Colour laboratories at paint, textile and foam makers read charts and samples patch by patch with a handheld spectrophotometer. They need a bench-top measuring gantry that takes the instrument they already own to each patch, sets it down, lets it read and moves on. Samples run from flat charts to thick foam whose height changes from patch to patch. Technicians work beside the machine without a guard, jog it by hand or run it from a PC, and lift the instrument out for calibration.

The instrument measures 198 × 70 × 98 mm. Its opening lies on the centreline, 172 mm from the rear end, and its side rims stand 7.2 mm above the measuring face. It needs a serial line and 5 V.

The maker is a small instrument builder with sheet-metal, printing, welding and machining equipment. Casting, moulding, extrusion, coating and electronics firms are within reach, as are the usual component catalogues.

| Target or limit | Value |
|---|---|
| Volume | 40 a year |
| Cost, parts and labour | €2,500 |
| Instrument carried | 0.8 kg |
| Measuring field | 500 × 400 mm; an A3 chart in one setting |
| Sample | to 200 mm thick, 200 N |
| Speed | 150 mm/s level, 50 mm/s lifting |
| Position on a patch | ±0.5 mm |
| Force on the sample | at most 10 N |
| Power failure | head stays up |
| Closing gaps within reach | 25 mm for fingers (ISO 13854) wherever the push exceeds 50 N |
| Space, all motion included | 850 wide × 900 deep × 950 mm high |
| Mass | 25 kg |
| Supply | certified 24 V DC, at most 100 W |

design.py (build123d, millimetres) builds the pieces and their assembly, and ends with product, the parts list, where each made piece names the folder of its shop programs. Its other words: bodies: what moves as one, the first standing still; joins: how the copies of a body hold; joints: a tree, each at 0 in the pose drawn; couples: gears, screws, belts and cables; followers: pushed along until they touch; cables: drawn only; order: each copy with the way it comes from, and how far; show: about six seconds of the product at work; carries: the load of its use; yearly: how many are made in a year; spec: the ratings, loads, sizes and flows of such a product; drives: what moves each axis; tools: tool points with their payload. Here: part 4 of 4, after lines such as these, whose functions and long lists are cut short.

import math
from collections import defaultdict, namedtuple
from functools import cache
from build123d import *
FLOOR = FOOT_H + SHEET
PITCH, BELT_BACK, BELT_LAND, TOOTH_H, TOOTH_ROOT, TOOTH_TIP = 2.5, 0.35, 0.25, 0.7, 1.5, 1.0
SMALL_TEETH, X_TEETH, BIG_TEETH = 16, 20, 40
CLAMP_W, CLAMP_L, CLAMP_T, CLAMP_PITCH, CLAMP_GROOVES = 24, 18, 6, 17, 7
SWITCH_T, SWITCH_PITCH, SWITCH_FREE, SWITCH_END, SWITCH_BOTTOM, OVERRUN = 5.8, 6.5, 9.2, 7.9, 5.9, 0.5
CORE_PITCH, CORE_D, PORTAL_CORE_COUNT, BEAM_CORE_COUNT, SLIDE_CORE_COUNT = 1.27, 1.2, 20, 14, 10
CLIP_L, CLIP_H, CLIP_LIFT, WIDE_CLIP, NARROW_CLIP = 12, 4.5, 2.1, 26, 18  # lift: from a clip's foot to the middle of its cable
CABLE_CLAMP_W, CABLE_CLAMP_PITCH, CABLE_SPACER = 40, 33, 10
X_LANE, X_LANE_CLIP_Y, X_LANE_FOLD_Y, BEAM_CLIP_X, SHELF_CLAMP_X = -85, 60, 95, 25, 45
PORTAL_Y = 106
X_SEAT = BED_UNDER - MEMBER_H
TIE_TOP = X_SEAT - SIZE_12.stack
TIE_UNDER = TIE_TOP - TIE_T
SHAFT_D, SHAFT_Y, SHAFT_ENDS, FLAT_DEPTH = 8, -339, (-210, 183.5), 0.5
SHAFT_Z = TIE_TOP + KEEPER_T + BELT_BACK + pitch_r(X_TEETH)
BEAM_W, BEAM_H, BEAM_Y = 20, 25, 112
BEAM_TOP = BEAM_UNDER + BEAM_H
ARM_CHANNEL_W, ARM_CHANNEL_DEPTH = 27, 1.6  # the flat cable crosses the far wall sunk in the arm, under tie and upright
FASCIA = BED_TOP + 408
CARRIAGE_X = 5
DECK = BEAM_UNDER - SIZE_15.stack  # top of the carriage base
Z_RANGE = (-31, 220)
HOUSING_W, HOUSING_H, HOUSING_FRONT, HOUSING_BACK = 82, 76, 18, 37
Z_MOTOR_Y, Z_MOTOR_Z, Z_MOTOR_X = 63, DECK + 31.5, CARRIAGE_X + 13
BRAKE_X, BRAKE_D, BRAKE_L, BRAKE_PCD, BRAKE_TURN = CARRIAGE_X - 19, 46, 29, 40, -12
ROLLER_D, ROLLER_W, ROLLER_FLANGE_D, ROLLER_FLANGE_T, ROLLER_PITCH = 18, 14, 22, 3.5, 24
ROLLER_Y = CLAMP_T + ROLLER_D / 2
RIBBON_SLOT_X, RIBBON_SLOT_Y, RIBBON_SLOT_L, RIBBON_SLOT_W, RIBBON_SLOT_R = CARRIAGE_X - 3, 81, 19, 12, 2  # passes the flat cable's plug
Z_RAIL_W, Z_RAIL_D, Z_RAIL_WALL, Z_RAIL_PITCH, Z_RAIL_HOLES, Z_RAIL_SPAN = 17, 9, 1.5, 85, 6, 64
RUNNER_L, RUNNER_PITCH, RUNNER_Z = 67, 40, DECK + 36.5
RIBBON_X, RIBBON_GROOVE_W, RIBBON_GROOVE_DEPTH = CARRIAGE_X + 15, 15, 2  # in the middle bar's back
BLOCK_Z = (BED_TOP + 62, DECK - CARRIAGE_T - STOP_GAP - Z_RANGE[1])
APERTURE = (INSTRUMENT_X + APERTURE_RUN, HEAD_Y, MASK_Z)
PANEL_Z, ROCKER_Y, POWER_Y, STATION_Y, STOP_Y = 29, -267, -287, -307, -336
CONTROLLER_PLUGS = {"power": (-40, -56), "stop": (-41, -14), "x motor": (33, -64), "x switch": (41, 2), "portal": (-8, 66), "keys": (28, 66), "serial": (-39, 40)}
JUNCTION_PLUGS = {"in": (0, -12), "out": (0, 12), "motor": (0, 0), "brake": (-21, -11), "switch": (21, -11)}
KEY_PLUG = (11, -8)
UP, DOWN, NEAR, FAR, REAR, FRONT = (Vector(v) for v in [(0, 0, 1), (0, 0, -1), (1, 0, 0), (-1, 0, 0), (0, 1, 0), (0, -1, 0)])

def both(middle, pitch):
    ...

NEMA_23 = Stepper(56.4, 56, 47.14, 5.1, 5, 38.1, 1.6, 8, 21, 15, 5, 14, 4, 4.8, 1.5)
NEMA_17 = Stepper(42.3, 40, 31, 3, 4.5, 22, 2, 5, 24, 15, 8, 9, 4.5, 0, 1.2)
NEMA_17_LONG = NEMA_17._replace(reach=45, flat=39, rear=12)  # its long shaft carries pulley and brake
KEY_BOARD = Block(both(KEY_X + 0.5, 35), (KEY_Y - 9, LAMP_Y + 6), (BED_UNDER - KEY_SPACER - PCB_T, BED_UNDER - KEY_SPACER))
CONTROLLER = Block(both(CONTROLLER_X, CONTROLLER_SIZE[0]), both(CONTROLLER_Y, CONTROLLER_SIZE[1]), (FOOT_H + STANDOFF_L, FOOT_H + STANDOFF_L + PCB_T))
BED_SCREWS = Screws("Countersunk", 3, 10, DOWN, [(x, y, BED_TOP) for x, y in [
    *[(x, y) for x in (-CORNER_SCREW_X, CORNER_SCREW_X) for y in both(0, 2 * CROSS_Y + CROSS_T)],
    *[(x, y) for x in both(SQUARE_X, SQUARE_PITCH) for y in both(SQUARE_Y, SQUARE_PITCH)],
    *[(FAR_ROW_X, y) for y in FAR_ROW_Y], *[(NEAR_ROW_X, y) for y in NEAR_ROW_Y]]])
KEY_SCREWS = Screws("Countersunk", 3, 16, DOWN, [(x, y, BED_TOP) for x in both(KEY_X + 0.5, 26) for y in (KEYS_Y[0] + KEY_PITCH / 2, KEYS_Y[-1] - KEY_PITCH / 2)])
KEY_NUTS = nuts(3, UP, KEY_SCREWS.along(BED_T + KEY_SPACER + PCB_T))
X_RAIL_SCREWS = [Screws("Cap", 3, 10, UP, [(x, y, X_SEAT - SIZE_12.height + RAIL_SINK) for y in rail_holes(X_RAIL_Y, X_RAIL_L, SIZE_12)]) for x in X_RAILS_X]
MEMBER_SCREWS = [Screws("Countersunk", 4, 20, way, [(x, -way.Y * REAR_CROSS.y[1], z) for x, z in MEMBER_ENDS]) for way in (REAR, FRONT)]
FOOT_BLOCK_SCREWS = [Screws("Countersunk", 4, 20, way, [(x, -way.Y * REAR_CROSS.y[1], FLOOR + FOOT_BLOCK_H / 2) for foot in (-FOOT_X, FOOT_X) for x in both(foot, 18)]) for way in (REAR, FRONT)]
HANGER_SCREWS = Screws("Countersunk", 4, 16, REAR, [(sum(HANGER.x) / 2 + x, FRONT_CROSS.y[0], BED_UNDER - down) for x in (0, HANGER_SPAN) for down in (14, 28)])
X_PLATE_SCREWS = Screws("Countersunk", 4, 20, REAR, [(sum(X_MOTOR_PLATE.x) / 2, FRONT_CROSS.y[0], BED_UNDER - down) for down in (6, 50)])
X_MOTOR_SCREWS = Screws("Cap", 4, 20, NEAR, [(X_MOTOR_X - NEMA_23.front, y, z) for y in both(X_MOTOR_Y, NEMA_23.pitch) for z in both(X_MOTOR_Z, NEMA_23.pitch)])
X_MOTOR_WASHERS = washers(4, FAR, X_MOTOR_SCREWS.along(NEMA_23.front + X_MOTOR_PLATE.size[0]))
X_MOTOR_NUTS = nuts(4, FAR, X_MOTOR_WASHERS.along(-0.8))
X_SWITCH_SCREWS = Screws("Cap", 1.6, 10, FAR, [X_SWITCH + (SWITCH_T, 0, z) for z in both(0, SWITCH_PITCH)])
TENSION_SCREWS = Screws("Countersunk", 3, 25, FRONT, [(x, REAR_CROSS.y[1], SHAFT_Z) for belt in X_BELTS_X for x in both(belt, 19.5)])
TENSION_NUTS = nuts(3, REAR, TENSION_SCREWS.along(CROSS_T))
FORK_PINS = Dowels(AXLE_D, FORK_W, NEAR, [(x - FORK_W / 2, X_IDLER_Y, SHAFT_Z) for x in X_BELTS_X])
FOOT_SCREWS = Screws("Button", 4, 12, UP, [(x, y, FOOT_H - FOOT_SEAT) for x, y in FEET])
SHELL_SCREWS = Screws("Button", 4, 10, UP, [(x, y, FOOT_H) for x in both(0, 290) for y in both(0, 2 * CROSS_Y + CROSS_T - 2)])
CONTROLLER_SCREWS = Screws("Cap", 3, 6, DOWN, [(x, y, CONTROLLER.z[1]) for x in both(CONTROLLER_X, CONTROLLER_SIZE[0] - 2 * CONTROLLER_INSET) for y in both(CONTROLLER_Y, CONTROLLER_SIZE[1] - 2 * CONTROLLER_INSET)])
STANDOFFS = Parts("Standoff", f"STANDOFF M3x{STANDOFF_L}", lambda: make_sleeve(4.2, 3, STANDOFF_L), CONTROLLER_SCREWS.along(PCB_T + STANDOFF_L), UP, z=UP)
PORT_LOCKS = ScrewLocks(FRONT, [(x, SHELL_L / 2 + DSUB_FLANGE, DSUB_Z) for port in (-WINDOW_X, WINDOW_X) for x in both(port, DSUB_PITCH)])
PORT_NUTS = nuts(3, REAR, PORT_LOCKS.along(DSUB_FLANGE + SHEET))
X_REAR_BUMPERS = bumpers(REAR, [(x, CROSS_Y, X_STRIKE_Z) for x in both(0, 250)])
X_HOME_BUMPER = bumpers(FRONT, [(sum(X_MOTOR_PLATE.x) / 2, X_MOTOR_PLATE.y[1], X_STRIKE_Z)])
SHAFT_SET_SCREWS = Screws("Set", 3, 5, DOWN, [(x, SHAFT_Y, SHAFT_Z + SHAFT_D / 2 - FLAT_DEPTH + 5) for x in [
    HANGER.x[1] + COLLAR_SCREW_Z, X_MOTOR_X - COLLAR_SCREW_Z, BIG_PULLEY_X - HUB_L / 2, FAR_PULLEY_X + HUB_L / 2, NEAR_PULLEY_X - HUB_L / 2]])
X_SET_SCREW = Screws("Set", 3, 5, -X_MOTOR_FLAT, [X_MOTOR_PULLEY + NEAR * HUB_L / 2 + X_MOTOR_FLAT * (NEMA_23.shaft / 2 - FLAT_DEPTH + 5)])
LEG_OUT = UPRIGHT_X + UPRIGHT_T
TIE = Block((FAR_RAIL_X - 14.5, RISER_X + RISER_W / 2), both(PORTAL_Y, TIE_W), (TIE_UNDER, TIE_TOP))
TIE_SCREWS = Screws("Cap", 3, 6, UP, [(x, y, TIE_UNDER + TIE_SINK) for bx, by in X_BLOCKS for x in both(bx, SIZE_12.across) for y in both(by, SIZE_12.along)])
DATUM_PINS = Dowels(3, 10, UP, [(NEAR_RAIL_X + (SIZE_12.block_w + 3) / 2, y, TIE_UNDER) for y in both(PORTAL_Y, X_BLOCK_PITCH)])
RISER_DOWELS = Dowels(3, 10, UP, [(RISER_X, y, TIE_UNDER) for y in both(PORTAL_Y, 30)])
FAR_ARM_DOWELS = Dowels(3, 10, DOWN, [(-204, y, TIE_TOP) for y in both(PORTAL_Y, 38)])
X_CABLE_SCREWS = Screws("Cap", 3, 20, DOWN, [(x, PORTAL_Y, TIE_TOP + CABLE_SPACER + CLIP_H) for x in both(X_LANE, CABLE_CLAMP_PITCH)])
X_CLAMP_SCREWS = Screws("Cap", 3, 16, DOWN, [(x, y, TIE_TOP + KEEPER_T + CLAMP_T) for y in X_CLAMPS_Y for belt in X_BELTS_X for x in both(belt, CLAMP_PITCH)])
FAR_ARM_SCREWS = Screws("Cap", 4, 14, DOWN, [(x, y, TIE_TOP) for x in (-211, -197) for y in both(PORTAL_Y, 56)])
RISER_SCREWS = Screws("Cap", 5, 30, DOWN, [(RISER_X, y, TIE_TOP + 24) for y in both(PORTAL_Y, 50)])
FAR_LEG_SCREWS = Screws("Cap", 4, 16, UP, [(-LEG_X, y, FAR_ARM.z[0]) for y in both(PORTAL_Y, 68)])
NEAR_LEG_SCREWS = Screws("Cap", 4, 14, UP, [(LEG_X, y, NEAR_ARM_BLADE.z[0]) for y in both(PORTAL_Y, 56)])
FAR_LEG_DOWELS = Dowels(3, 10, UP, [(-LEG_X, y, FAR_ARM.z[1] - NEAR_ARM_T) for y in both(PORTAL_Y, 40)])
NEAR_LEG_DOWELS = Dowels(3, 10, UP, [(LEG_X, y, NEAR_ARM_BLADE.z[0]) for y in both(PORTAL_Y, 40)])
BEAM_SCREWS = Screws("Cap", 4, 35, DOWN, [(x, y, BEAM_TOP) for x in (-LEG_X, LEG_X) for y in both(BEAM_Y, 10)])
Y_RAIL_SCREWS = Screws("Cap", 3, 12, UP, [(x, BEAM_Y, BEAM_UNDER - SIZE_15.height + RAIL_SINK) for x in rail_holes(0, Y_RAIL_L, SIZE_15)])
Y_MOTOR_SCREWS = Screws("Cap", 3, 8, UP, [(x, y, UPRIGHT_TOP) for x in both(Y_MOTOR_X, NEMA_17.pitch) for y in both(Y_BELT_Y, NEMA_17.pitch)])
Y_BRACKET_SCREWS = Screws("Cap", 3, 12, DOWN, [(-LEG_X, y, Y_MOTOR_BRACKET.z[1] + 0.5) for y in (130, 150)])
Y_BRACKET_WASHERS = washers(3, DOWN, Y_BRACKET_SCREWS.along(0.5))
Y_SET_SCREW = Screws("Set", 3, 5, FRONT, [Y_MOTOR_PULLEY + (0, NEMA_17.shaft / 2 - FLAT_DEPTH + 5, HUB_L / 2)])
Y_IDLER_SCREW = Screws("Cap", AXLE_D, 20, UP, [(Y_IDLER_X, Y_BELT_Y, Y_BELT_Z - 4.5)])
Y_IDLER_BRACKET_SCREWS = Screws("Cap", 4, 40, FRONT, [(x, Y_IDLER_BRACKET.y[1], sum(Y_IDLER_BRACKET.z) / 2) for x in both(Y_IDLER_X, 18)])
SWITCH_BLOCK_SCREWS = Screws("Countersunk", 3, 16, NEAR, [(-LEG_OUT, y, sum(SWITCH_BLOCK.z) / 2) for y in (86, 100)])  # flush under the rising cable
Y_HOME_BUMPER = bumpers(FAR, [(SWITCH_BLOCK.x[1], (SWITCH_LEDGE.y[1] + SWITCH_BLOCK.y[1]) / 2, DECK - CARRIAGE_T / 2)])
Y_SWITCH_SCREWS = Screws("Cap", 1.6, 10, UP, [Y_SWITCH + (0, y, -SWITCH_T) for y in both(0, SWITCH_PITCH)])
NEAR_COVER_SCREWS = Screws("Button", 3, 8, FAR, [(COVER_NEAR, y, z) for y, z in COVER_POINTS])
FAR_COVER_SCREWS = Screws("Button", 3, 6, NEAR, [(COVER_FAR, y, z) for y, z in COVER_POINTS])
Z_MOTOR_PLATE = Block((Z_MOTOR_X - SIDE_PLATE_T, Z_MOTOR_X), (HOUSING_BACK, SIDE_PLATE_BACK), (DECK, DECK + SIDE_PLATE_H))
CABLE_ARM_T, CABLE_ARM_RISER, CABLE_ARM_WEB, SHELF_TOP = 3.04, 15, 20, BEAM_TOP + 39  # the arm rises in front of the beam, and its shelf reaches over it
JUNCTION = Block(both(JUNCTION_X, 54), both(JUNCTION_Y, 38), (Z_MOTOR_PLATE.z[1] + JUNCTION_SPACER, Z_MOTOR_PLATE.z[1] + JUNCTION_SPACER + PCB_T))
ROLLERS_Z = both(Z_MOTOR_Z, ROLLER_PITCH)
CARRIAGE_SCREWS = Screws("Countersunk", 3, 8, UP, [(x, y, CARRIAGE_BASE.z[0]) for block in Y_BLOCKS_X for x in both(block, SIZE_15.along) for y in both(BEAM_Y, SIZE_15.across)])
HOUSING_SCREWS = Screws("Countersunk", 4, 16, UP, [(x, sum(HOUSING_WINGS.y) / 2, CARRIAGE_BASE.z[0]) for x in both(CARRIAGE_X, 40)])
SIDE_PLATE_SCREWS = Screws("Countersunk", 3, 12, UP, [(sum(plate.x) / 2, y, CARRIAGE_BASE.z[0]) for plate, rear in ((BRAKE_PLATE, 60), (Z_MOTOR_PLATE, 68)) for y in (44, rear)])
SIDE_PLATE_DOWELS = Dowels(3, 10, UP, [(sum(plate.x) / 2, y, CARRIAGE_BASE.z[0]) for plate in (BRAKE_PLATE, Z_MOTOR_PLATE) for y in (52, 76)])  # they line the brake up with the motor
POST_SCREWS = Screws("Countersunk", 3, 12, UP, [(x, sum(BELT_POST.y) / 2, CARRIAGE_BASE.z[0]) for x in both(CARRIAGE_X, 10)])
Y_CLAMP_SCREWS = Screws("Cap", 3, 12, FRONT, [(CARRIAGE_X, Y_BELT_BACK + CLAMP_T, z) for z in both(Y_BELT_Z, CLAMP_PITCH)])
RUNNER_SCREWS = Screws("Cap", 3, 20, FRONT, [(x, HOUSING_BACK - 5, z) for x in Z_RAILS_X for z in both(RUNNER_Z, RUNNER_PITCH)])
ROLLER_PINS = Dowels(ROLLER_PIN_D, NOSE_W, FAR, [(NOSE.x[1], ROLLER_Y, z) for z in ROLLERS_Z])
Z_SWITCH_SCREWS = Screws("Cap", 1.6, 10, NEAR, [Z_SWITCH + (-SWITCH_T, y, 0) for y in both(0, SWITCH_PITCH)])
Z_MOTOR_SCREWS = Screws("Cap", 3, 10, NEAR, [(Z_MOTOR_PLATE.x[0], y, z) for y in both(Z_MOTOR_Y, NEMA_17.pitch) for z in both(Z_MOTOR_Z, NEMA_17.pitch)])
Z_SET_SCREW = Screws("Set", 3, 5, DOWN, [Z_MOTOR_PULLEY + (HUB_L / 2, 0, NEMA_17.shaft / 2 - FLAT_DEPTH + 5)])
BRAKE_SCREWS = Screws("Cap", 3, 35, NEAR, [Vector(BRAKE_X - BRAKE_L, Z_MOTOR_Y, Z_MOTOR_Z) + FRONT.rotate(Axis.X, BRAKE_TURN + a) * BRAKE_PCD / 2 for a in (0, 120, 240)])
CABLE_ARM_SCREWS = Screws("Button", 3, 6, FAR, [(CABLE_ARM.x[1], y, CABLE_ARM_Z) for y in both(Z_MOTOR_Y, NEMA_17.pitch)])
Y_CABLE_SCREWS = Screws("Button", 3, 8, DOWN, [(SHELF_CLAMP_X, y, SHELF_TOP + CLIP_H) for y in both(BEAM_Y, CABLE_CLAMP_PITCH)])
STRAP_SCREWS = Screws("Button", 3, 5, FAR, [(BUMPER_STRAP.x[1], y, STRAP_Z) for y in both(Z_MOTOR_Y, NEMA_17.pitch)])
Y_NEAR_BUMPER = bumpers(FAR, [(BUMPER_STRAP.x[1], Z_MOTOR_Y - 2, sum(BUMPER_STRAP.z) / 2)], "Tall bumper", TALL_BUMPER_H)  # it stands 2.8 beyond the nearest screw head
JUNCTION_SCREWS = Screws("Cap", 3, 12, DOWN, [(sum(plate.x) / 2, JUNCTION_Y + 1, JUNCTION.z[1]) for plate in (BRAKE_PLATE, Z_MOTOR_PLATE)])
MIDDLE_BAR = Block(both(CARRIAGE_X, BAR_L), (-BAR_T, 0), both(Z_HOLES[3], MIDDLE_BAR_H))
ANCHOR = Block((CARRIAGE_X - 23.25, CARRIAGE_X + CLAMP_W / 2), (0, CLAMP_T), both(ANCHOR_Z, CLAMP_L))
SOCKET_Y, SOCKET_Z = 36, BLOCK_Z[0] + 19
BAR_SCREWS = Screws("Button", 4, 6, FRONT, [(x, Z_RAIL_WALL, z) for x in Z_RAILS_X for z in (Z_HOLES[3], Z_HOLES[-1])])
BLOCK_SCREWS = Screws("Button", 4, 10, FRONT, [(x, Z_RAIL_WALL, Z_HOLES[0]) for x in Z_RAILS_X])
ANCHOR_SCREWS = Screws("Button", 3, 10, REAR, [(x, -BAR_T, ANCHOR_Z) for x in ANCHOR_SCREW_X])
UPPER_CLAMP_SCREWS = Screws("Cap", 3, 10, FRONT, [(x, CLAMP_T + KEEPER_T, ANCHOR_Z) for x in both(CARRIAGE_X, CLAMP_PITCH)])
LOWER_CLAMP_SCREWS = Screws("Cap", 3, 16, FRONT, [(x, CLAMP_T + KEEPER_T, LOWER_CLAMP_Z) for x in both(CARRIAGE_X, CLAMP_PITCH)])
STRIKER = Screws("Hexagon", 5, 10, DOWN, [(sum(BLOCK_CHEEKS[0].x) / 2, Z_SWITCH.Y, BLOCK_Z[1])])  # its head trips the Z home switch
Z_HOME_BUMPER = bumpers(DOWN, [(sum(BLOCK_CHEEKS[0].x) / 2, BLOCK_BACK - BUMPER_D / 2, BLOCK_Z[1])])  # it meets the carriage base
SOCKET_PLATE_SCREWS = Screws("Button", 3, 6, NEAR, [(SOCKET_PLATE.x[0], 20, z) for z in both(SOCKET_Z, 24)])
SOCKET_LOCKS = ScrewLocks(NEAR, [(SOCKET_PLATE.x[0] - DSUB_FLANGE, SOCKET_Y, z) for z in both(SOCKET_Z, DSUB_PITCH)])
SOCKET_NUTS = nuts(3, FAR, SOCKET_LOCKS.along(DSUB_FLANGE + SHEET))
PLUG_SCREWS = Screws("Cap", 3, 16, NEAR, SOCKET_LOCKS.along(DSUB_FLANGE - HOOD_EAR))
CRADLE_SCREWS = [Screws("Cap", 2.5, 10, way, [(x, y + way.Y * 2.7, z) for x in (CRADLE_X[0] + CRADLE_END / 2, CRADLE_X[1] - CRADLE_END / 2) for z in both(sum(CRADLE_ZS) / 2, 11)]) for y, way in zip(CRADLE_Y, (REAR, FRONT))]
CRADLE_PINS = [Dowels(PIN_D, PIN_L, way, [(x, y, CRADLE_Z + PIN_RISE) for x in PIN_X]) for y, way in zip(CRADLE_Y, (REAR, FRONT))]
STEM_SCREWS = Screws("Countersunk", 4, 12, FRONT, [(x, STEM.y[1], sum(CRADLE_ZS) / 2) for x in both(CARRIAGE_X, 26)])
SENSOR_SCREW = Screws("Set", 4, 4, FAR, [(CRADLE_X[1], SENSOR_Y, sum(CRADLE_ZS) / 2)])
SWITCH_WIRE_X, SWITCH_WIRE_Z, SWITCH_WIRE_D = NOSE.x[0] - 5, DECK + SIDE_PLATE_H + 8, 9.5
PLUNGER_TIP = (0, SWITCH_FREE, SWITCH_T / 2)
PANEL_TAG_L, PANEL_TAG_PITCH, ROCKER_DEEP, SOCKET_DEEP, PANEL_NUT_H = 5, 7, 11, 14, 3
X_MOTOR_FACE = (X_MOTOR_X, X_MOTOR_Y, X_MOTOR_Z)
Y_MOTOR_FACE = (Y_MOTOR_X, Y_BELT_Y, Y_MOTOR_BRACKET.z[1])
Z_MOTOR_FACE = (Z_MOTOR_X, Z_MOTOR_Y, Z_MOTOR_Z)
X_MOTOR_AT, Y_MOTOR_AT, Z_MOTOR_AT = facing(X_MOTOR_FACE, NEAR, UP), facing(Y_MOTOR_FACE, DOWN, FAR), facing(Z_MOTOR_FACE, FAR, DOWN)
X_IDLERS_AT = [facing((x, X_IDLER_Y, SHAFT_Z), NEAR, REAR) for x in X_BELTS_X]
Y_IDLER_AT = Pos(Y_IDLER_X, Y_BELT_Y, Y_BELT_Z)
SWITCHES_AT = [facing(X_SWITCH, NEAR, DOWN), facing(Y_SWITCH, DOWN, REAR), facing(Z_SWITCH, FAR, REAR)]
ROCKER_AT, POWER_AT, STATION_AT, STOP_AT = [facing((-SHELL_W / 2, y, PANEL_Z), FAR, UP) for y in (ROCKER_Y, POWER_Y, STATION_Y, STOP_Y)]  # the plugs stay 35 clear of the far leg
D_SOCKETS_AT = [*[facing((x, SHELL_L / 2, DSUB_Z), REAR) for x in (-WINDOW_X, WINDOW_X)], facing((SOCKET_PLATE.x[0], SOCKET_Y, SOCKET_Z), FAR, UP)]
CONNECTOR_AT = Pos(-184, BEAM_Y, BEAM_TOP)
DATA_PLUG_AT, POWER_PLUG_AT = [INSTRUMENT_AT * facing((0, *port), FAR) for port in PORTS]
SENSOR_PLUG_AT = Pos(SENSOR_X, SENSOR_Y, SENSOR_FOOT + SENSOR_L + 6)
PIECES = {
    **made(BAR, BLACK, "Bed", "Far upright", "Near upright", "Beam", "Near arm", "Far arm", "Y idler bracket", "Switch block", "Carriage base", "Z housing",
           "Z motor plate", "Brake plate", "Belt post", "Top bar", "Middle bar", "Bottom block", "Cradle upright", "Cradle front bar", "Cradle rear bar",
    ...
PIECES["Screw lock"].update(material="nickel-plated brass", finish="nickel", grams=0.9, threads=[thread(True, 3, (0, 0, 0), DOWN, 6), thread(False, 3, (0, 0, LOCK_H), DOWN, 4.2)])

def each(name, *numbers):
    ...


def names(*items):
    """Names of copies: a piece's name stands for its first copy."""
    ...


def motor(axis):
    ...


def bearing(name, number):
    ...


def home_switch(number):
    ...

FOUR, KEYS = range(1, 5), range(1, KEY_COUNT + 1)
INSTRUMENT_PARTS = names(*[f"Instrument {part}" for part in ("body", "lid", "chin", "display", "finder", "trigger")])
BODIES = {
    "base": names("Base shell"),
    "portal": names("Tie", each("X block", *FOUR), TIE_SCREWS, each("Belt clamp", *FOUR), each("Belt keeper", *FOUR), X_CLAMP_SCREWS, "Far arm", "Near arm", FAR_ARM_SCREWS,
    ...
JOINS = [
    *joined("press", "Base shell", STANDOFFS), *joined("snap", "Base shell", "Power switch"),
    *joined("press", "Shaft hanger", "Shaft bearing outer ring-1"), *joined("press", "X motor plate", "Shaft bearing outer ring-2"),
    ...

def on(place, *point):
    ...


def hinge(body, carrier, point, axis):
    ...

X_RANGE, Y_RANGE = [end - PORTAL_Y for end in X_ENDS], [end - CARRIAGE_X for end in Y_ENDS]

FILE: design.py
# The cradle's height on its lever screw and the belt tensioners are set once and clamped, and keys, rocker and stop button work as sold: none has a joint here
# Z reaches 2 past the landing on the bare bed, which the instrument takes up by lifting off its pins.
JOINTS = [
    {"name": "X", "type": "slide", "on": "base", "moves": "portal", "at": [0, PORTAL_Y, X_SEAT], "axis": list(REAR), "range": X_RANGE},
    {"name": "Y", "type": "slide", "on": "portal", "moves": "carriage", "at": [CARRIAGE_X, BEAM_Y, DECK], "axis": list(NEAR), "range": Y_RANGE},
    {"name": "Z", "type": "slide", "on": "carriage", "moves": "slide", "at": [CARRIAGE_X, Z_RAIL_D / 2, RUNNER_Z], "axis": list(UP), "range": list(Z_RANGE)},
    hinge("cross shaft", "base", (0, SHAFT_Y, SHAFT_Z), NEAR), hinge("X rotor", "base", X_MOTOR_FACE, NEAR),
    hinge("far idler", "base", X_IDLERS_AT[0].position, NEAR), hinge("near idler", "base", X_IDLERS_AT[1].position, NEAR),
    hinge("Y rotor", "portal", Y_MOTOR_FACE, UP), hinge("Y idler", "portal", Y_IDLER_AT.position, UP), hinge("Z rotor", "carriage", Z_MOTOR_FACE, NEAR),
    hinge("lower roller", "carriage", (CARRIAGE_X, ROLLER_Y, ROLLERS_Z[0]), NEAR), hinge("upper roller", "carriage", (CARRIAGE_X, ROLLER_Y, ROLLERS_Z[1]), NEAR),
    *[{"name": f"{axis} switch", "type": "slide", "on": body, "moves": f"{axis} switch", "at": list(on(place, *PLUNGER_TIP)), "axis": list(-place.y_axis.direction), "range": [0, SWITCH_FREE - SWITCH_BOTTOM]}
      for axis, body, place in zip("XYZ", ("base", "portal", "carriage"), SWITCHES_AT)]]
FOLLOWERS = [{"joint": f"{axis} switch", "between": names(f"Switch plunger-{k + 1}", striker), "toward": -1} for k, (axis, striker) in enumerate(zip("XYZ", ("Tie", "Carriage base", STRIKER)))]


def belted(follows, drive, wheel, driver, belt, **more):
    return {"follows": follows, "drive": drive, "between": names(wheel, driver), "belt": names(belt)[0], **more}


COUPLES = [
    belted("cross shaft", "X", "X pulley-2", "Belt clamp-2", "X belt-2", ratio=360 / (X_TEETH * PITCH)),
    belted("X rotor", "cross shaft", "X pulley-3", "Big pulley", "Reduction belt", ratio=BIG_TEETH / X_TEETH),
    belted("far idler", "cross shaft", "X idler-1", "X pulley-1", "X belt-1"), belted("near idler", "cross shaft", "X idler-2", "X pulley-2", "X belt-2"),
    belted("Y rotor", "Y", "Small pulley-1", "Belt clamp-5", "Y belt", ratio=360 / (SMALL_TEETH * PITCH)),
    belted("Y idler", "Y rotor", "Y idler", "Small pulley-1", "Y belt"),
    belted("Z rotor", "Z", "Small pulley-2", "Belt clamp-6", "Z belt", ratio=360 / (SMALL_TEETH * PITCH)),
    *[belted(roller, "Z", wheel, end, "Z belt", ratio=-math.degrees(1 / (ROLLER_D / 2 + BELT_BACK)))  # each is turned by the run that comes from its end of the slide
      for roller, wheel, end in (("lower roller", "Z roller-1", "Belt clamp-6"), ("upper roller", "Z roller-2", "Belt anchor"))]]
# The nips of the Z belt lie in rooms 20 wide, with at most 10 beside the belt; its straight runs are bare, and the motor stalls at 30 N.


# ---------------------------------------------------------------- order of assembly
def put(way, travel, *items, **more):
    return {"put": names(*items), "from": list(way), "travel": travel, **more}


def first(*items):
    return {"put": names(*items)}


def drive_in(*groups):
    return [put(-parts.way, parts.length + 5, parts) for parts in groups]


def threaded(*belts):
    # Open belts are threaded; the two endless ones are slipped over their overhung pulleys
    return {"put": names(*belts), "in_place": "threaded"}


def built(group, way, travel, *steps):
    """A group that is built aside and then put in."""
    flat = [one for step in steps for one in (step if isinstance(step, list) else [step])]
    return [{"group": group, "steps": flat}, {"put": [f"@{group}"], "from": list(way), "travel": travel}]


def rail_screws(screws, riders, along, middle, which=slice(None)):
    """What rides on the rail is pushed along it to reach the screws that it covers."""
    covered = [name for name, seat in zip(screws.names, screws.seats) if abs(seat.dot(along) - middle) < 50]
    return [put(DOWN, 20, [name for name in screws.names[which] if name not in covered]), put(DOWN, 20, covered, aside={rider: list(along * -110) for rider in names(riders)})]


def side_steps(k, member, screwing):
    return built(member, REAR, 30, first(member), put(DOWN, 30, f"X rail-{k}", each("X block", 2 * k - 1, 2 * k)), screwing)


def fork_steps(k):
    """The axle is pressed in until it is flush."""
    return built(f"fork {k}", FRONT, 30, first(f"Idler fork-{k}"), put(UP, 30, f"X idler-{k}", f"X idler race-{k}"), put(FAR, 30, FORK_PINS.names[k - 1]))


def roller_steps(k):
    """Each bush is pressed into its inner ring, and each outer ring into the roller: no force passes through the balls. The pin is pressed in until it is flush."""
    bearings = [built(f"roller bearing {n}", way, 10, first(bearing("Roller", n)), put(way, 10, f"Roller bush-{n}")) for n, way in ((2 * k - 1, FAR), (2 * k, NEAR))]
    return [*built(f"roller {k}", FRONT, 40, first(f"Z roller-{k}"), *bearings), put(NEAR, 40, ROLLER_PINS.names[k - 1])]


X_DRIVE_STEPS = built(
    "X drive", DOWN, 80, first("Cross shaft"), put(FAR, 45, "X pulley-1"), put(FAR, 25, "Shaft collar-1"), put(NEAR, 70, "Shaft collar-2"),
    built("hanger", FAR, 15, first("Shaft hanger"), put(NEAR, 10, bearing("Shaft", 1))),
    built("X motor", NEAR, 130, first("X motor plate"), put(FAR, 10, bearing("Shaft", 2)),
          built("X motor and pulley", FAR, 30, first(motor("X")), put(NEAR, 20, "X pulley-3"), drive_in(X_SET_SCREW)), drive_in(X_MOTOR_SCREWS, X_MOTOR_WASHERS, X_MOTOR_NUTS),
          put(NEAR, 10, home_switch(1)), drive_in(X_SWITCH_SCREWS, X_HOME_BUMPER)),
    put(NEAR, 50, "Big pulley"), put(NEAR, 30, "X pulley-2"), drive_in(SHAFT_SET_SCREWS), threaded("Reduction belt"),
    built("near hanger", NEAR, 15, first("Shaft hanger-2"), put(NEAR, 10, bearing("Shaft", 3))))
# The far rail hangs on its two end screws, finger tight, until the tie is on. The tie is then run along, and the rail is tightened screw by screw where the blocks have put it.
FRAME_STEPS = built(
    "frame", UP, 90, first("Front cross member"), side_steps(1, "Far side member", put(DOWN, 20, X_RAIL_SCREWS[0].names[0], X_RAIL_SCREWS[0].names[-1])),
    side_steps(2, "Near side member", rail_screws(X_RAIL_SCREWS[1], each("X block", 3, 4), REAR, PORTAL_Y)), drive_in(MEMBER_SCREWS[0]),
    put(REAR, 20, "Rear cross member"), drive_in(MEMBER_SCREWS[1], X_REAR_BUMPERS),
    built("tie", DOWN, 30, first("Tie"), drive_in(DATUM_PINS, RISER_DOWELS)), drive_in(TIE_SCREWS),
    rail_screws(X_RAIL_SCREWS[0], ["Tie", each("X block", *FOUR), TIE_SCREWS, DATUM_PINS, RISER_DOWELS], REAR, PORTAL_Y, slice(1, -1)),
    put(DOWN, 10, "Cable clip-1"), put(UP, 10, each("Cable spacer", 1, 2)), put(UP, 10, "Cable clamp-1"), drive_in(X_CABLE_SCREWS),
    X_DRIVE_STEPS, drive_in(HANGER_SCREWS, X_PLATE_SCREWS, TENSION_SCREWS, TENSION_NUTS), fork_steps(1), fork_steps(2),
    put(DOWN, 20, each("Foot block", *FOUR)), drive_in(*FOOT_BLOCK_SCREWS), put(UP, 30, each("Belt keeper", *FOUR)), threaded(each("X belt", 1, 2)),
    *[{"put": [f"Belt clamp-{k}"], "path": [[0, 0, 2], [30 * side, 0, 0], [0, 0, 40]]} for k, side in zip(FOUR, (1, -1, 1, -1))], drive_in(X_CLAMP_SCREWS))
BASE_STEPS = [
    first("Base shell"), *drive_in(STANDOFFS), put(FAR, 25, "Power switch", "Power socket", "Station socket"), put(NEAR, 20, "Power socket nut", "Station socket nut"),
    put(FAR, 15, "Stop button body", "Stop button head"), put(NEAR, 15, "Stop button nut"), put(NEAR, 15, "Stop button contacts"),
    put(UP, 70, "Controller board"), *drive_in(CONTROLLER_SCREWS), put(UP, 70, "Cable clip-4"),
    *FRAME_STEPS, *drive_in(SHELL_SCREWS), put(DOWN, 10, each("Foot", *FOUR)), *drive_in(FOOT_SCREWS), put(REAR, 15, each("D socket", 1, 2)), *drive_in(PORT_LOCKS, PORT_NUTS),
    *built("far leg", FAR, 90, first("Far arm"), drive_in(FAR_LEG_DOWELS), put(UP, 15, "Far upright"), drive_in(FAR_LEG_SCREWS),
           put(FAR, 10, each("Cover spacer", *FOUR), each("Cable clip", 2, 3))), *drive_in(FAR_ARM_DOWELS, FAR_ARM_SCREWS),
    *built("near leg", UP, 50, first("Near arm"), drive_in(NEAR_LEG_DOWELS), put(UP, 15, "Near upright"), drive_in(NEAR_LEG_SCREWS)), *drive_in(RISER_SCREWS),
    *built("bed", UP, 400, first("Bed"), drive_in(KEY_SCREWS), put(DOWN, 15, each("Key spacer", *FOUR)),
           built("keys", DOWN, 20, first("Key board"), put(UP, 10, each("Key switch", *KEYS), "Lamp"), put(UP, 10, each("Key cap", *KEYS))), drive_in(KEY_NUTS)),
    *drive_in(BED_SCREWS)]
CARRIAGE_STEPS = built(
    "carriage", DOWN, 100, first("Carriage base"), put(UP, 30, "Belt post"), drive_in(POST_SCREWS),
    built("housing", UP, 30, first("Z housing"), roller_steps(1), roller_steps(2), put(FAR, 10, home_switch(3)), drive_in(Z_SWITCH_SCREWS),
          put(FRONT, 20, each("Z runner", 1, 2)), drive_in(RUNNER_SCREWS)), drive_in(HOUSING_SCREWS),
    built("Z motor", UP, 90, first("Z motor plate"), put(NEAR, 50, motor("Z")), drive_in(Z_MOTOR_SCREWS), put(FAR, 40, "Small pulley-2"), drive_in(Z_SET_SCREW)),
    put(FAR, 40, "Brake plate"), drive_in(SIDE_PLATE_DOWELS, SIDE_PLATE_SCREWS), put(FAR, 30, "Brake body", "Brake rotor"), drive_in(BRAKE_SCREWS),
    put(NEAR, 10, "Bumper strap"), drive_in(STRAP_SCREWS, Y_NEAR_BUMPER))
PORTAL_STEPS = [
    *built("switch block", NEAR, 20, first("Switch block"), put(DOWN, 10, home_switch(2)), drive_in(Y_SWITCH_SCREWS, Y_HOME_BUMPER)), *drive_in(SWITCH_BLOCK_SCREWS),
    *built("beam", UP, 50, first("Beam"), put(DOWN, 30, "Y rail", each("Y block", 1, 2)), rail_screws(Y_RAIL_SCREWS, each("Y block", 1, 2), NEAR, CARRIAGE_X),
           built("Y idler", REAR, 20, first("Y idler bracket"), put(DOWN, 10, "Y idler", "Y idler race"), drive_in(Y_IDLER_SCREW)),
           drive_in(Y_IDLER_BRACKET_SCREWS), put(UP, 10, "Wire connector", "Beam clip")), *drive_in(BEAM_SCREWS),
    *CARRIAGE_STEPS, *drive_in(CARRIAGE_SCREWS), put(NEAR, 10, "Cable arm"), *drive_in(CABLE_ARM_SCREWS), put(UP, 10, "Cable clamp-2"), *drive_in(Y_CABLE_SCREWS),
    *built("Y motor", UP, 60, first("Y motor bracket"), put(UP, 30, motor("Y")), drive_in(Y_MOTOR_SCREWS), put(DOWN, 20, "Small pulley-1"), drive_in(Y_SET_SCREW)),
    *drive_in(Y_BRACKET_WASHERS, Y_BRACKET_SCREWS), threaded("Y belt"), {"put": ["Belt clamp-5"], "path": [[0, 2, 0], [0, 0, 40]]}, *drive_in(Y_CLAMP_SCREWS)]
SLIDE_STEPS = [
    put(UP, 400, each("Z rail", 1, 2)), *built("top bar", FRONT, 20, first("Top bar"), put(REAR, 10, "Belt anchor"), drive_in(ANCHOR_SCREWS)),
    put(FRONT, 10, "Middle bar"), *drive_in(BAR_SCREWS),
    *built("bottom block", FRONT, 40, first("Bottom block"), drive_in(STRIKER, Z_HOME_BUMPER)), *drive_in(BLOCK_SCREWS),
    put(REAR, 40, "Belt clamp-6"), threaded("Z belt"), put(REAR, 30, each("Belt keeper", 5, 6)), *drive_in(UPPER_CLAMP_SCREWS, LOWER_CLAMP_SCREWS),
    *built("socket", FAR, 20, first("Socket plate"), put(FAR, 10, "D socket-3"), drive_in(SOCKET_LOCKS, SOCKET_NUTS)), *drive_in(SOCKET_PLATE_SCREWS),
    put(UP, 10, each("Junction spacer", 1, 2)), put(UP, 20, "Junction board"), *drive_in(JUNCTION_SCREWS),
    *built("cover", UP, 520, first("Cover wrap"), put(FRONT, 10, "Cover cheek-1"), put(REAR, 10, "Cover cheek-2")), *drive_in(NEAR_COVER_SCREWS, FAR_COVER_SCREWS),
    put(UP, 40, "Foam sample"),
    *built("cradle", FRONT, 40, first("Cradle rear bar"), drive_in(CRADLE_PINS[1]), put(REAR, 10, "Cradle upright"), drive_in(STEM_SCREWS),
           put(FRONT, 10, "Cradle end bar", "Sensor block", each("Cradle pad", 3, 4)), drive_in(CRADLE_SCREWS[1]), put(FRONT, 10, "Cradle front bar"),
           drive_in(CRADLE_SCREWS[0], CRADLE_PINS[0]), put(REAR, 10, each("Cradle pad", 1, 2))),
    put(FRONT, 20, "Lever screw"), put(UP, 30, "Height sensor"), *drive_in(SENSOR_SCREW), put(UP, 15, "Sensor plug nut", "Sensor plug"),
    put(UP, 40, INSTRUMENT_PARTS), put(FAR, 15, "Data plug", "Power plug", "D plug"), *drive_in(PLUG_SCREWS)]


# ---------------------------------------------------------------- cables
def lead(d, finish, *legs, bend=None):
    """A cable through corners, each rounded as far as its neighbours allow. A leg is a body and the corners that it carries; a fourth number is a corner's own radius."""
    corners = [(body, Vector(tuple(point)[:3])) for body, *points in legs for point in points]
    radii = [(*point, bend or 5 * d + 3)[3] for _, *points in legs for point in points]
    runs = [b - a for (_, a), (_, b) in zip(corners, corners[1:])]
    turns = [0] + [math.tan(math.radians(a.get_angle(b)) / 2) for a, b in zip(runs, runs[1:])] + [0]
    through = [(*corners[0], runs[0])]
    for k in range(1, len(runs)):
        body, corner = corners[k]
        room = min(runs[k - 1].length / (turns[k - 1] + turns[k] + 1e-9), runs[k].length / (turns[k] + turns[k + 1] + 1e-9))
        cut = min(room, radii[k]) * turns[k]
        through += [(body, corner - runs[k - 1].normalized() * cut, runs[k - 1]), (body, corner + runs[k].normalized() * cut, runs[k])]
    through.append((*corners[-1], runs[-1]))
    kept = [point for point, before in zip(through, [None] + through) if not before or (point[1] - before[1]).length > 0.2]
    return {"d": d, "finish": finish, "through": [[body, [round(c, 2) for c in at], [round(c, 3) for c in way.normalized()]] for body, at, way in kept]}


def cores(d, finishes, across, *legs):
    """The cores of a flat cable or pair, side by side."""
    shifts = [Vector(across) * (k - (len(finishes) - 1) / 2) for k in range(len(finishes))]
    return [lead(d, finish, *[(body, *[Vector(point) + shift for point in points]) for body, *points in legs]) for finish, shift in zip(finishes, shifts)]


def plug(block, offset, side=1):
    return Vector(sum(block.x) / 2 + offset[0], sum(block.y) / 2 + offset[1], block.z[side])


def at(point, x=None, y=None, z=None):
    return Vector(point.X if x is None else x, point.Y if y is None else y, point.Z if z is None else z)


def motor_plug(place, motor):
    return on(place, 0, -motor.side / 2 - 6, motor.rear / 2 - motor.length)


def switch_pins(k):
    return [on(SWITCHES_AT[k], x, -5, SWITCH_T / 2) for x in (-5.08, 5.08)]


MOTOR_WIRES = ["black plastic", "green plastic", "red plastic", "blue plastic"]
X_LOOP_Y, Y_LOOP_X, LOOP_R = -90, 170, 21  # where the rolling loops turn; each is long enough for both ends of travel


def abreast(count):
    """How far each core of a flat cable lies from its middle."""
    return [CORE_PITCH * (k - (count - 1) / 2) for k in range(count)]


def base_cables():
    board = {name: plug(CONTROLLER, offset) for name, offset in CONTROLLER_PLUGS.items()}
    motor, keys = motor_plug(X_MOTOR_AT, NEMA_23), plug(KEY_BOARD, KEY_PLUG, 0)
    rocker, power, station = [[on(place, x, 0, -deep - PANEL_TAG_L) for x in both(0, PANEL_TAG_PITCH)] for place, deep in ((ROCKER_AT, ROCKER_DEEP), (POWER_AT, SOCKET_DEEP), (STATION_AT, SOCKET_DEEP))]
    stop = [on(STOP_AT, x, 0, -32) for x in both(0, 8.8)]
    cables = [lead(d, finish, ("base", a, at(a, x=x), at(b, x=x), b)) for d, finish, a, b, x in [(2, "red plastic", power[1], rocker[1], -220), (1.3, "orange plastic", stop[1], station[1], -210)]]
    for k, (finish, start) in enumerate([("black plastic", power[0]), ("red plastic", rocker[0])]):
        end = board["power"] + REAR * (5.08 * k - 2.54)
        cables.append(lead(2, finish, ("base", start, at(start, x=4 * k - 150), at(start, x=4 * k - 150, y=end.Y), at(end, z=start.Z), end)))
    for k, (finish, start) in enumerate([("orange plastic", stop[0]), ("white plastic", station[0])]):
        end, x = board["stop"] + REAR * (2.5 * k - 1.25), -165 - 3 * k
        cables.append(lead(1.3, finish, ("base", start, at(start, x=x), at(start, x=x, y=-322), at(end, x=-120, z=PANEL_Z + 3), at(end, z=PANEL_Z + 3), end)))
    end = board["x motor"]
    cables += cores(1.4, MOTOR_WIRES, (1.5, 0, 1), ("base", motor, at(motor, y=-236), at(motor, x=end.X + 7, y=-236), at(end, z=motor.Z - 5), end + UP * 1.5))
    for k, (finish, start) in enumerate(zip(["green plastic", "white plastic"], switch_pins(0))):
        end, y, z = board["x switch"] + REAR * (2.5 * k - 1.25), -220 - 2 * k, 25 + 1.5 * k
        cables.append(lead(1, finish, ("base", start, at(start, y=-241), at(start, x=139 + 2 * k, y=-241), (139 + 2 * k, -241, z - 8), (139 + 2 * k, y, z - 8), (end.X, y, z), at(end, z=z), end)))
    end = board["keys"]
    cables += cores(1, ["grey plastic"] * 3, (1.3, 1.3, 0), ("base", keys, at(keys, z=24), at(keys, y=end.Y, z=24), at(end, z=24), end))
    for k, socket in enumerate(D_SOCKETS_AT[:2]):  # along the floor, and over the portal's cable where that crosses
        start, end, lane, floor = board["serial"] + NEAR * (3 * k - 1.5), on(socket, 0, 0, -8), 4 * k - 48, FLOOR + 0.6
        hump = [(lane, X_LANE_FOLD_Y + run, floor + rise) for run, rise in ((-30, 0), (-17, 3), (17, 3), (30, 0))]
        cables += cores(1, ["grey plastic"] * 2, NEAR, ("base", start, at(start, z=26), at(start, y=-225, z=26), (lane, -200, 20), (lane, -170, floor), *hump, (lane, 250, floor),
                                                        at(end, y=320, z=floor), at(end, y=335, z=floor), at(end, y=355), end))
    return cables


def portal_cables():
    start, junction = plug(CONTROLLER, CONTROLLER_PLUGS["portal"]), plug(JUNCTION, JUNCTION_PLUGS["in"])
    inlet, outlet = on(CONNECTOR_AT, -16, 0, 5.5), on(CONNECTOR_AT, 16, 0, 5.5)
    floor, clipped, upper, under = FLOOR + 0.7, FLOOR + CLIP_LIFT, TIE_TOP + CABLE_SPACER + CLIP_LIFT, TIE_UNDER - CLIP_LIFT
    channel, riser, fold, wrap = TIE_UNDER - ARM_CHANNEL_DEPTH / 2, -LEG_OUT - CLIP_LIFT, X_LANE_FOLD_Y, TIE.y[1] + 5
    motor, colours = motor_plug(Y_MOTOR_AT, NEMA_17), ["#d8542a", "#f2e3c8", "#7a4fa0", "#f0a6a0", "#e8b040", "#f4f4f0", "#8a4a2c", "#c03040"]
    cables = []
    for k, side in enumerate(abreast(PORTAL_CORE_COUNT)):
        x, y, fan = X_LANE - side, PORTAL_Y + side, (k * 3 % 8) - 3.5
        cables.append(lead(CORE_D, f"{colours[k % 8]} plastic",
                           ("base", start + NEAR * side, (side, start.Y, 26), (side, -190, 26), (side, -160, clipped), (side, fold + side, clipped), (x, fold + side, clipped),
                            (x, X_LANE_CLIP_Y - 10, clipped), (x, X_LANE_CLIP_Y - 22, floor), (x, X_LOOP_Y, floor, LOOP_R)),
                           ("portal", (x, X_LOOP_Y, upper, LOOP_R), (x, wrap, upper), (x, wrap, under), (x, y, under), (-165, y, under), (-182, y, channel),
                            (riser - 8, y, channel), (riser - 8, y, 50), (riser, y, 75), (riser, y, BEAM_TOP - 30), (riser - 3, y, BEAM_TOP + 13 + fan),
                            (-238 + 2 * fan, 104 + side / 3, BEAM_TOP + 2 + k / 2), (-214, 108 + side / 2, BEAM_TOP + 5.5 - fan), inlet + (-6, side / 2 - 2, -fan), inlet + (0, side / 2 - 2, -fan))))
    cables += cores(1.2, MOTOR_WIRES, (0, 0, 1.3), ("portal", motor, at(motor, y=110), at(motor, x=-226, y=110), at(inlet, x=-209, y=119), at(inlet, y=119)))
    for k, tip in enumerate(switch_pins(1)):
        pin, x, y = tip + (0.5, 0, -0.6), -259.5 + 1.5 * k, 96 + 1.5 * k  # soldered to the lugs' lower faces, clear of the upright
        cables.append(lead(1, "green plastic", ("portal", pin, at(pin, z=DECK - 11), (x, 60 - 1.5 * k, DECK - 11), (x, 60 - 1.5 * k, DECK + 16), (x, y, DECK + 16), (x, y, BEAM_TOP + 3 + k),
                                                inlet + (-8, -9, k - 2), inlet + (0, -9, k - 2))))
    lying, clipped, upper = BEAM_TOP + 0.7, BEAM_TOP + CLIP_LIFT, SHELF_TOP + CLIP_LIFT
    for side in abreast(BEAM_CORE_COUNT):
        x, y = junction.X - side, BEAM_Y + side
        cables.append(lead(CORE_D, "grey plastic",
                           ("portal", outlet + REAR * side, outlet + (8, side, 0), (-130, y, lying), *[(BEAM_CLIP_X + run, y, z) for run, z in ((-25, lying), (-8, clipped), (8, clipped), (18, lying))],
                            (Y_LOOP_X, y, lying, LOOP_R)),
                           ("carriage", (Y_LOOP_X, y, upper, LOOP_R), (x, y, upper), (x, junction.Y, upper), at(junction, x=x))))
    return cables

def head_cables():
    board = {name: plug(JUNCTION, offset) for name, offset in JUNCTION_PLUGS.items()}
    motor, brake, top = motor_plug(Z_MOTOR_AT, NEMA_17_LONG), Vector(BRAKE_X - BRAKE_L + 6, Z_MOTOR_Y, Z_MOTOR_Z + BRAKE_D / 2), JUNCTION.z[1] + 14
    dip = (Z_MOTOR_PLATE.z[1] + FASCIA) / 2  # under the top edge of the cover's front opening
    cables = cores(1.2, MOTOR_WIRES, (2, 0, 0), ("carriage", motor, at(motor, y=96), at(motor, x=44, y=96, z=top), at(board["motor"], z=top), board["motor"]))
    cables += cores(1, ["red plastic", "black plastic"], (0, 2.5, 0), ("carriage", brake, at(brake, z=top), at(board["brake"], z=top), board["brake"]))
    for k, (finish, pin) in enumerate(zip(["green plastic", "white plastic"], switch_pins(2))):
        hole, end = Vector(SWITCH_WIRE_X + 1.2 * k - 0.6, HOUSING_BACK + 5 - 1.2 * k, SWITCH_WIRE_Z), board["switch"] + REAR * (2.5 * k - 1.25)
        cables.append(lead(1, finish, ("carriage", pin, pin + UP * 8, at(hole, y=12, z=pin.Z + 20), at(hole, y=12), hole, at(hole, x=34 + 1.2 * k, z=dip), at(end, x=34 + 1.2 * k, z=dip),
                                       at(end, x=34 + 1.2 * k, z=top), at(end, z=top), end), bend=3.5))
    out, slot, cups = board["out"], Vector(RIBBON_SLOT_X, RIBBON_SLOT_Y, DECK), on(D_SOCKETS_AT[2], 0, 0, -8)
    fold, shelf, x, back, front = MIDDLE_BAR.z[1] + 14, BLOCK_Z[1] + 1, RIBBON_X, 1.7 - RIBBON_GROOVE_DEPTH, 0.6 - RIBBON_GROOVE_DEPTH
    lane = CARRIAGE_X + 10.5  # between the belt and the rail
    for side in abreast(SLIDE_CORE_COUNT):
        cables.append(lead(1, "white plastic",
                           ("carriage", *[Vector(point) + NEAR * side for point in [out, out + UP * 9, out + (0, 11, 9), out + (0, 11, -12), slot + UP * 14, slot + DOWN * 22, (3, 90, 365), (6, 109, 318), (8, 102, 284), (10, 82, 264)]]),
                           ("slide", *[Vector(point) + NEAR * side for point in [(12, 52, 263), (17, 18, 290), (x, back, 345), (x, back, fold), (x, -6.5, fold), (x, -6.5, fold - 6), (x, front, fold - 11), (x, front, 235), (lane, front, 207), (lane, front, shelf), (lane, SOCKET_Y, shelf)]],
                            (lane + side, SOCKET_Y, cups.Z - side), cups + DOWN * side), bend=120))
    end = Vector(CARRIAGE_X, CLAMP_T - BELT_BACK, ANCHOR.z[1])  # the Z belt's spare end curls over its anchor and hangs down behind the top bar
    cables += cores(1.3, ["#e6e3da plastic"] * 4, (1.5, 0, 0), ("slide", end, end + (-3, 1, 5), end + (-17, 9, 3), end + (-24, 10, -20), end + (-23, 10, -43)))
    hood, data, power, sensor = on(D_SOCKETS_AT[2], 0, 0, 40), on(DATA_PLUG_AT, 0, 0, 27), on(POWER_PLUG_AT, 0, 0, 25), on(SENSOR_PLUG_AT, 0, 0, 45)
    return cables + [
        lead(5, "#aeaaa4 plastic", ("slide", data, at(data, x=-242, z=153), (-257, -20, 140), (-215, 30, 140), hood + (-25, 2, 0), hood + REAR * 2), bend=50),
        lead(4, "black plastic", ("slide", power, power + FAR * 8, (-205, -55, 138), (-247, -55, 127), (-259, 0, 137), (-215, 25, 140), hood + (-25, -3, 4), hood + (0, -3, 4)), bend=50),
        lead(4.5, "black plastic", ("slide", sensor, at(sensor, z=255), (60, 22, 255), (60, 22, 131, 20), (-85, 18, 131), hood + (-28, -3, -4), hood + (0, -3, -4)), bend=50)]


product = {
    "name": "Spectrophotometer measuring gantry",
    "yearly": 40,
    "pieces": PIECES,
    "bodies": BODIES,
    "joins": JOINS,
    "joints": JOINTS,
    "couples": COUPLES,
    "followers": FOLLOWERS,
    # Each driver has a heat sink. Y is set to 1.06 A rms: 0.26 N m on 40 mm a turn. X and Z are turned down for fingers:
    # X to 0.44 A rms, 0.19 N m on 25 mm a turn, and Z to 0.78 A rms, 0.19 N m on 40 mm a turn. X starts at 0.5 m/s2.
    # The belts load the X motor's shaft with 70 N, and the others with 60 N.
    "drives": [
        {"joint": "X", "by": names("X motor stator", "X motor shaft"), "rated": 47, "peak": 47, "speed": 150},
        {"joint": "Y", "by": names("Y motor stator", "Y motor shaft"), "rated": 30, "peak": 40, "speed": 150},
        {"joint": "Z", "by": names("Z motor stator", "Z motor shaft"), "rated": 30, "peak": 30, "speed": 50, "brake": True}],
    "tools": [{"on": "Cradle front bar-1", "at": list(APERTURE), "payload_kg": 0.8}],
    "carries": [{"on": ["Bed-1"], "newtons": 200}],  # a heavy sample
    # 24 V 5 A from a certified 120 W desktop supply, which lies under the bench and is left out: no mains enters the machine.
    # From its socket, red and black wires pass the power switch to the controller, fused 4 A; the head's 24 V is fused 1 A, the brake's 0.5 A.
    # 5 V from the controller's converter: logic, key board and home switches. 5 V 2 A from the junction board's converter: the instrument.
    # Stop loop (orange and white wires): the button on the far wall, in series with a bought stop station on a 2 m lead, which is screwed to the station socket.
    # The station stands at the operator's hand, by the keys or the PC, and is left out like the PC; nothing moves while it is unplugged.
    # The open loop drops relay K1, which feeds drivers and brake; apart from that it holds the drivers in reset and closes the brake. K1 closes only on precharged
    # capacitors, and only after a key is pressed; if the drivers' rail outlasts a stop, the controller knows that K1 is welded and won't start.
    # X motor: driver A1, four wires (black, green, red, blue). X home switch: green and white wires. Keys and lamp, and the two serial sockets: grey flat cables.
    # The coloured flat cable (20 cores) rolls between the floor and the tie's clamp, crosses the far wall inside the arm, and rises in the far leg to the beam's connector.
    # Y motor: driver A2, four wires from that connector. Y home switch: green wires.
    # The grey flat cable (14 cores) rolls between the beam and the cable arm's clamp, and ends on the junction board. Z motor: driver A3, four wires from that board.
    # Z brake, 24 V 0.3 A: transistor Q1, red and black wires. A stop, a fault of driver A3 or a sagging supply turns Q1 off, and a 40 V clamp lets the brake close in 15 ms.
    # Z home switch: green and white wires.
    # The white flat cable (10 cores) reaches the slide's socket: serial line (grey lead) and 5 V (black lead) for the instrument,
    # 24 V and the height sensor's 24 V switching signal (black lead). The steppers have no encoders, and there is no fan.
    "cables": base_cables() + portal_cables() + head_cables(),
    "order": BASE_STEPS + PORTAL_STEPS + SLIDE_STEPS,
    "show": [
        {"move": {"Z": 40}, "seconds": 0.8},
        {"move": {"X": -160, "Y": -140}, "seconds": 1.4},
        {"move": {"Z": 0}, "seconds": 0.8},
        {"move": {"Z": 30}, "seconds": 0.6},
        {"move": {"X": 120, "Y": 40}, "seconds": 2.2},
        {"move": {"Z": 0}, "seconds": 0.6},
        {"move": {"Z": 30}, "seconds": 0.6},
        {"move": {"X": 0, "Y": 0}, "seconds": 1.2},
        {"move": {"Z": 0}, "seconds": 0.6}],
    "spec": {"grams": 22000,
             "volts": 24, "watts": 100}}
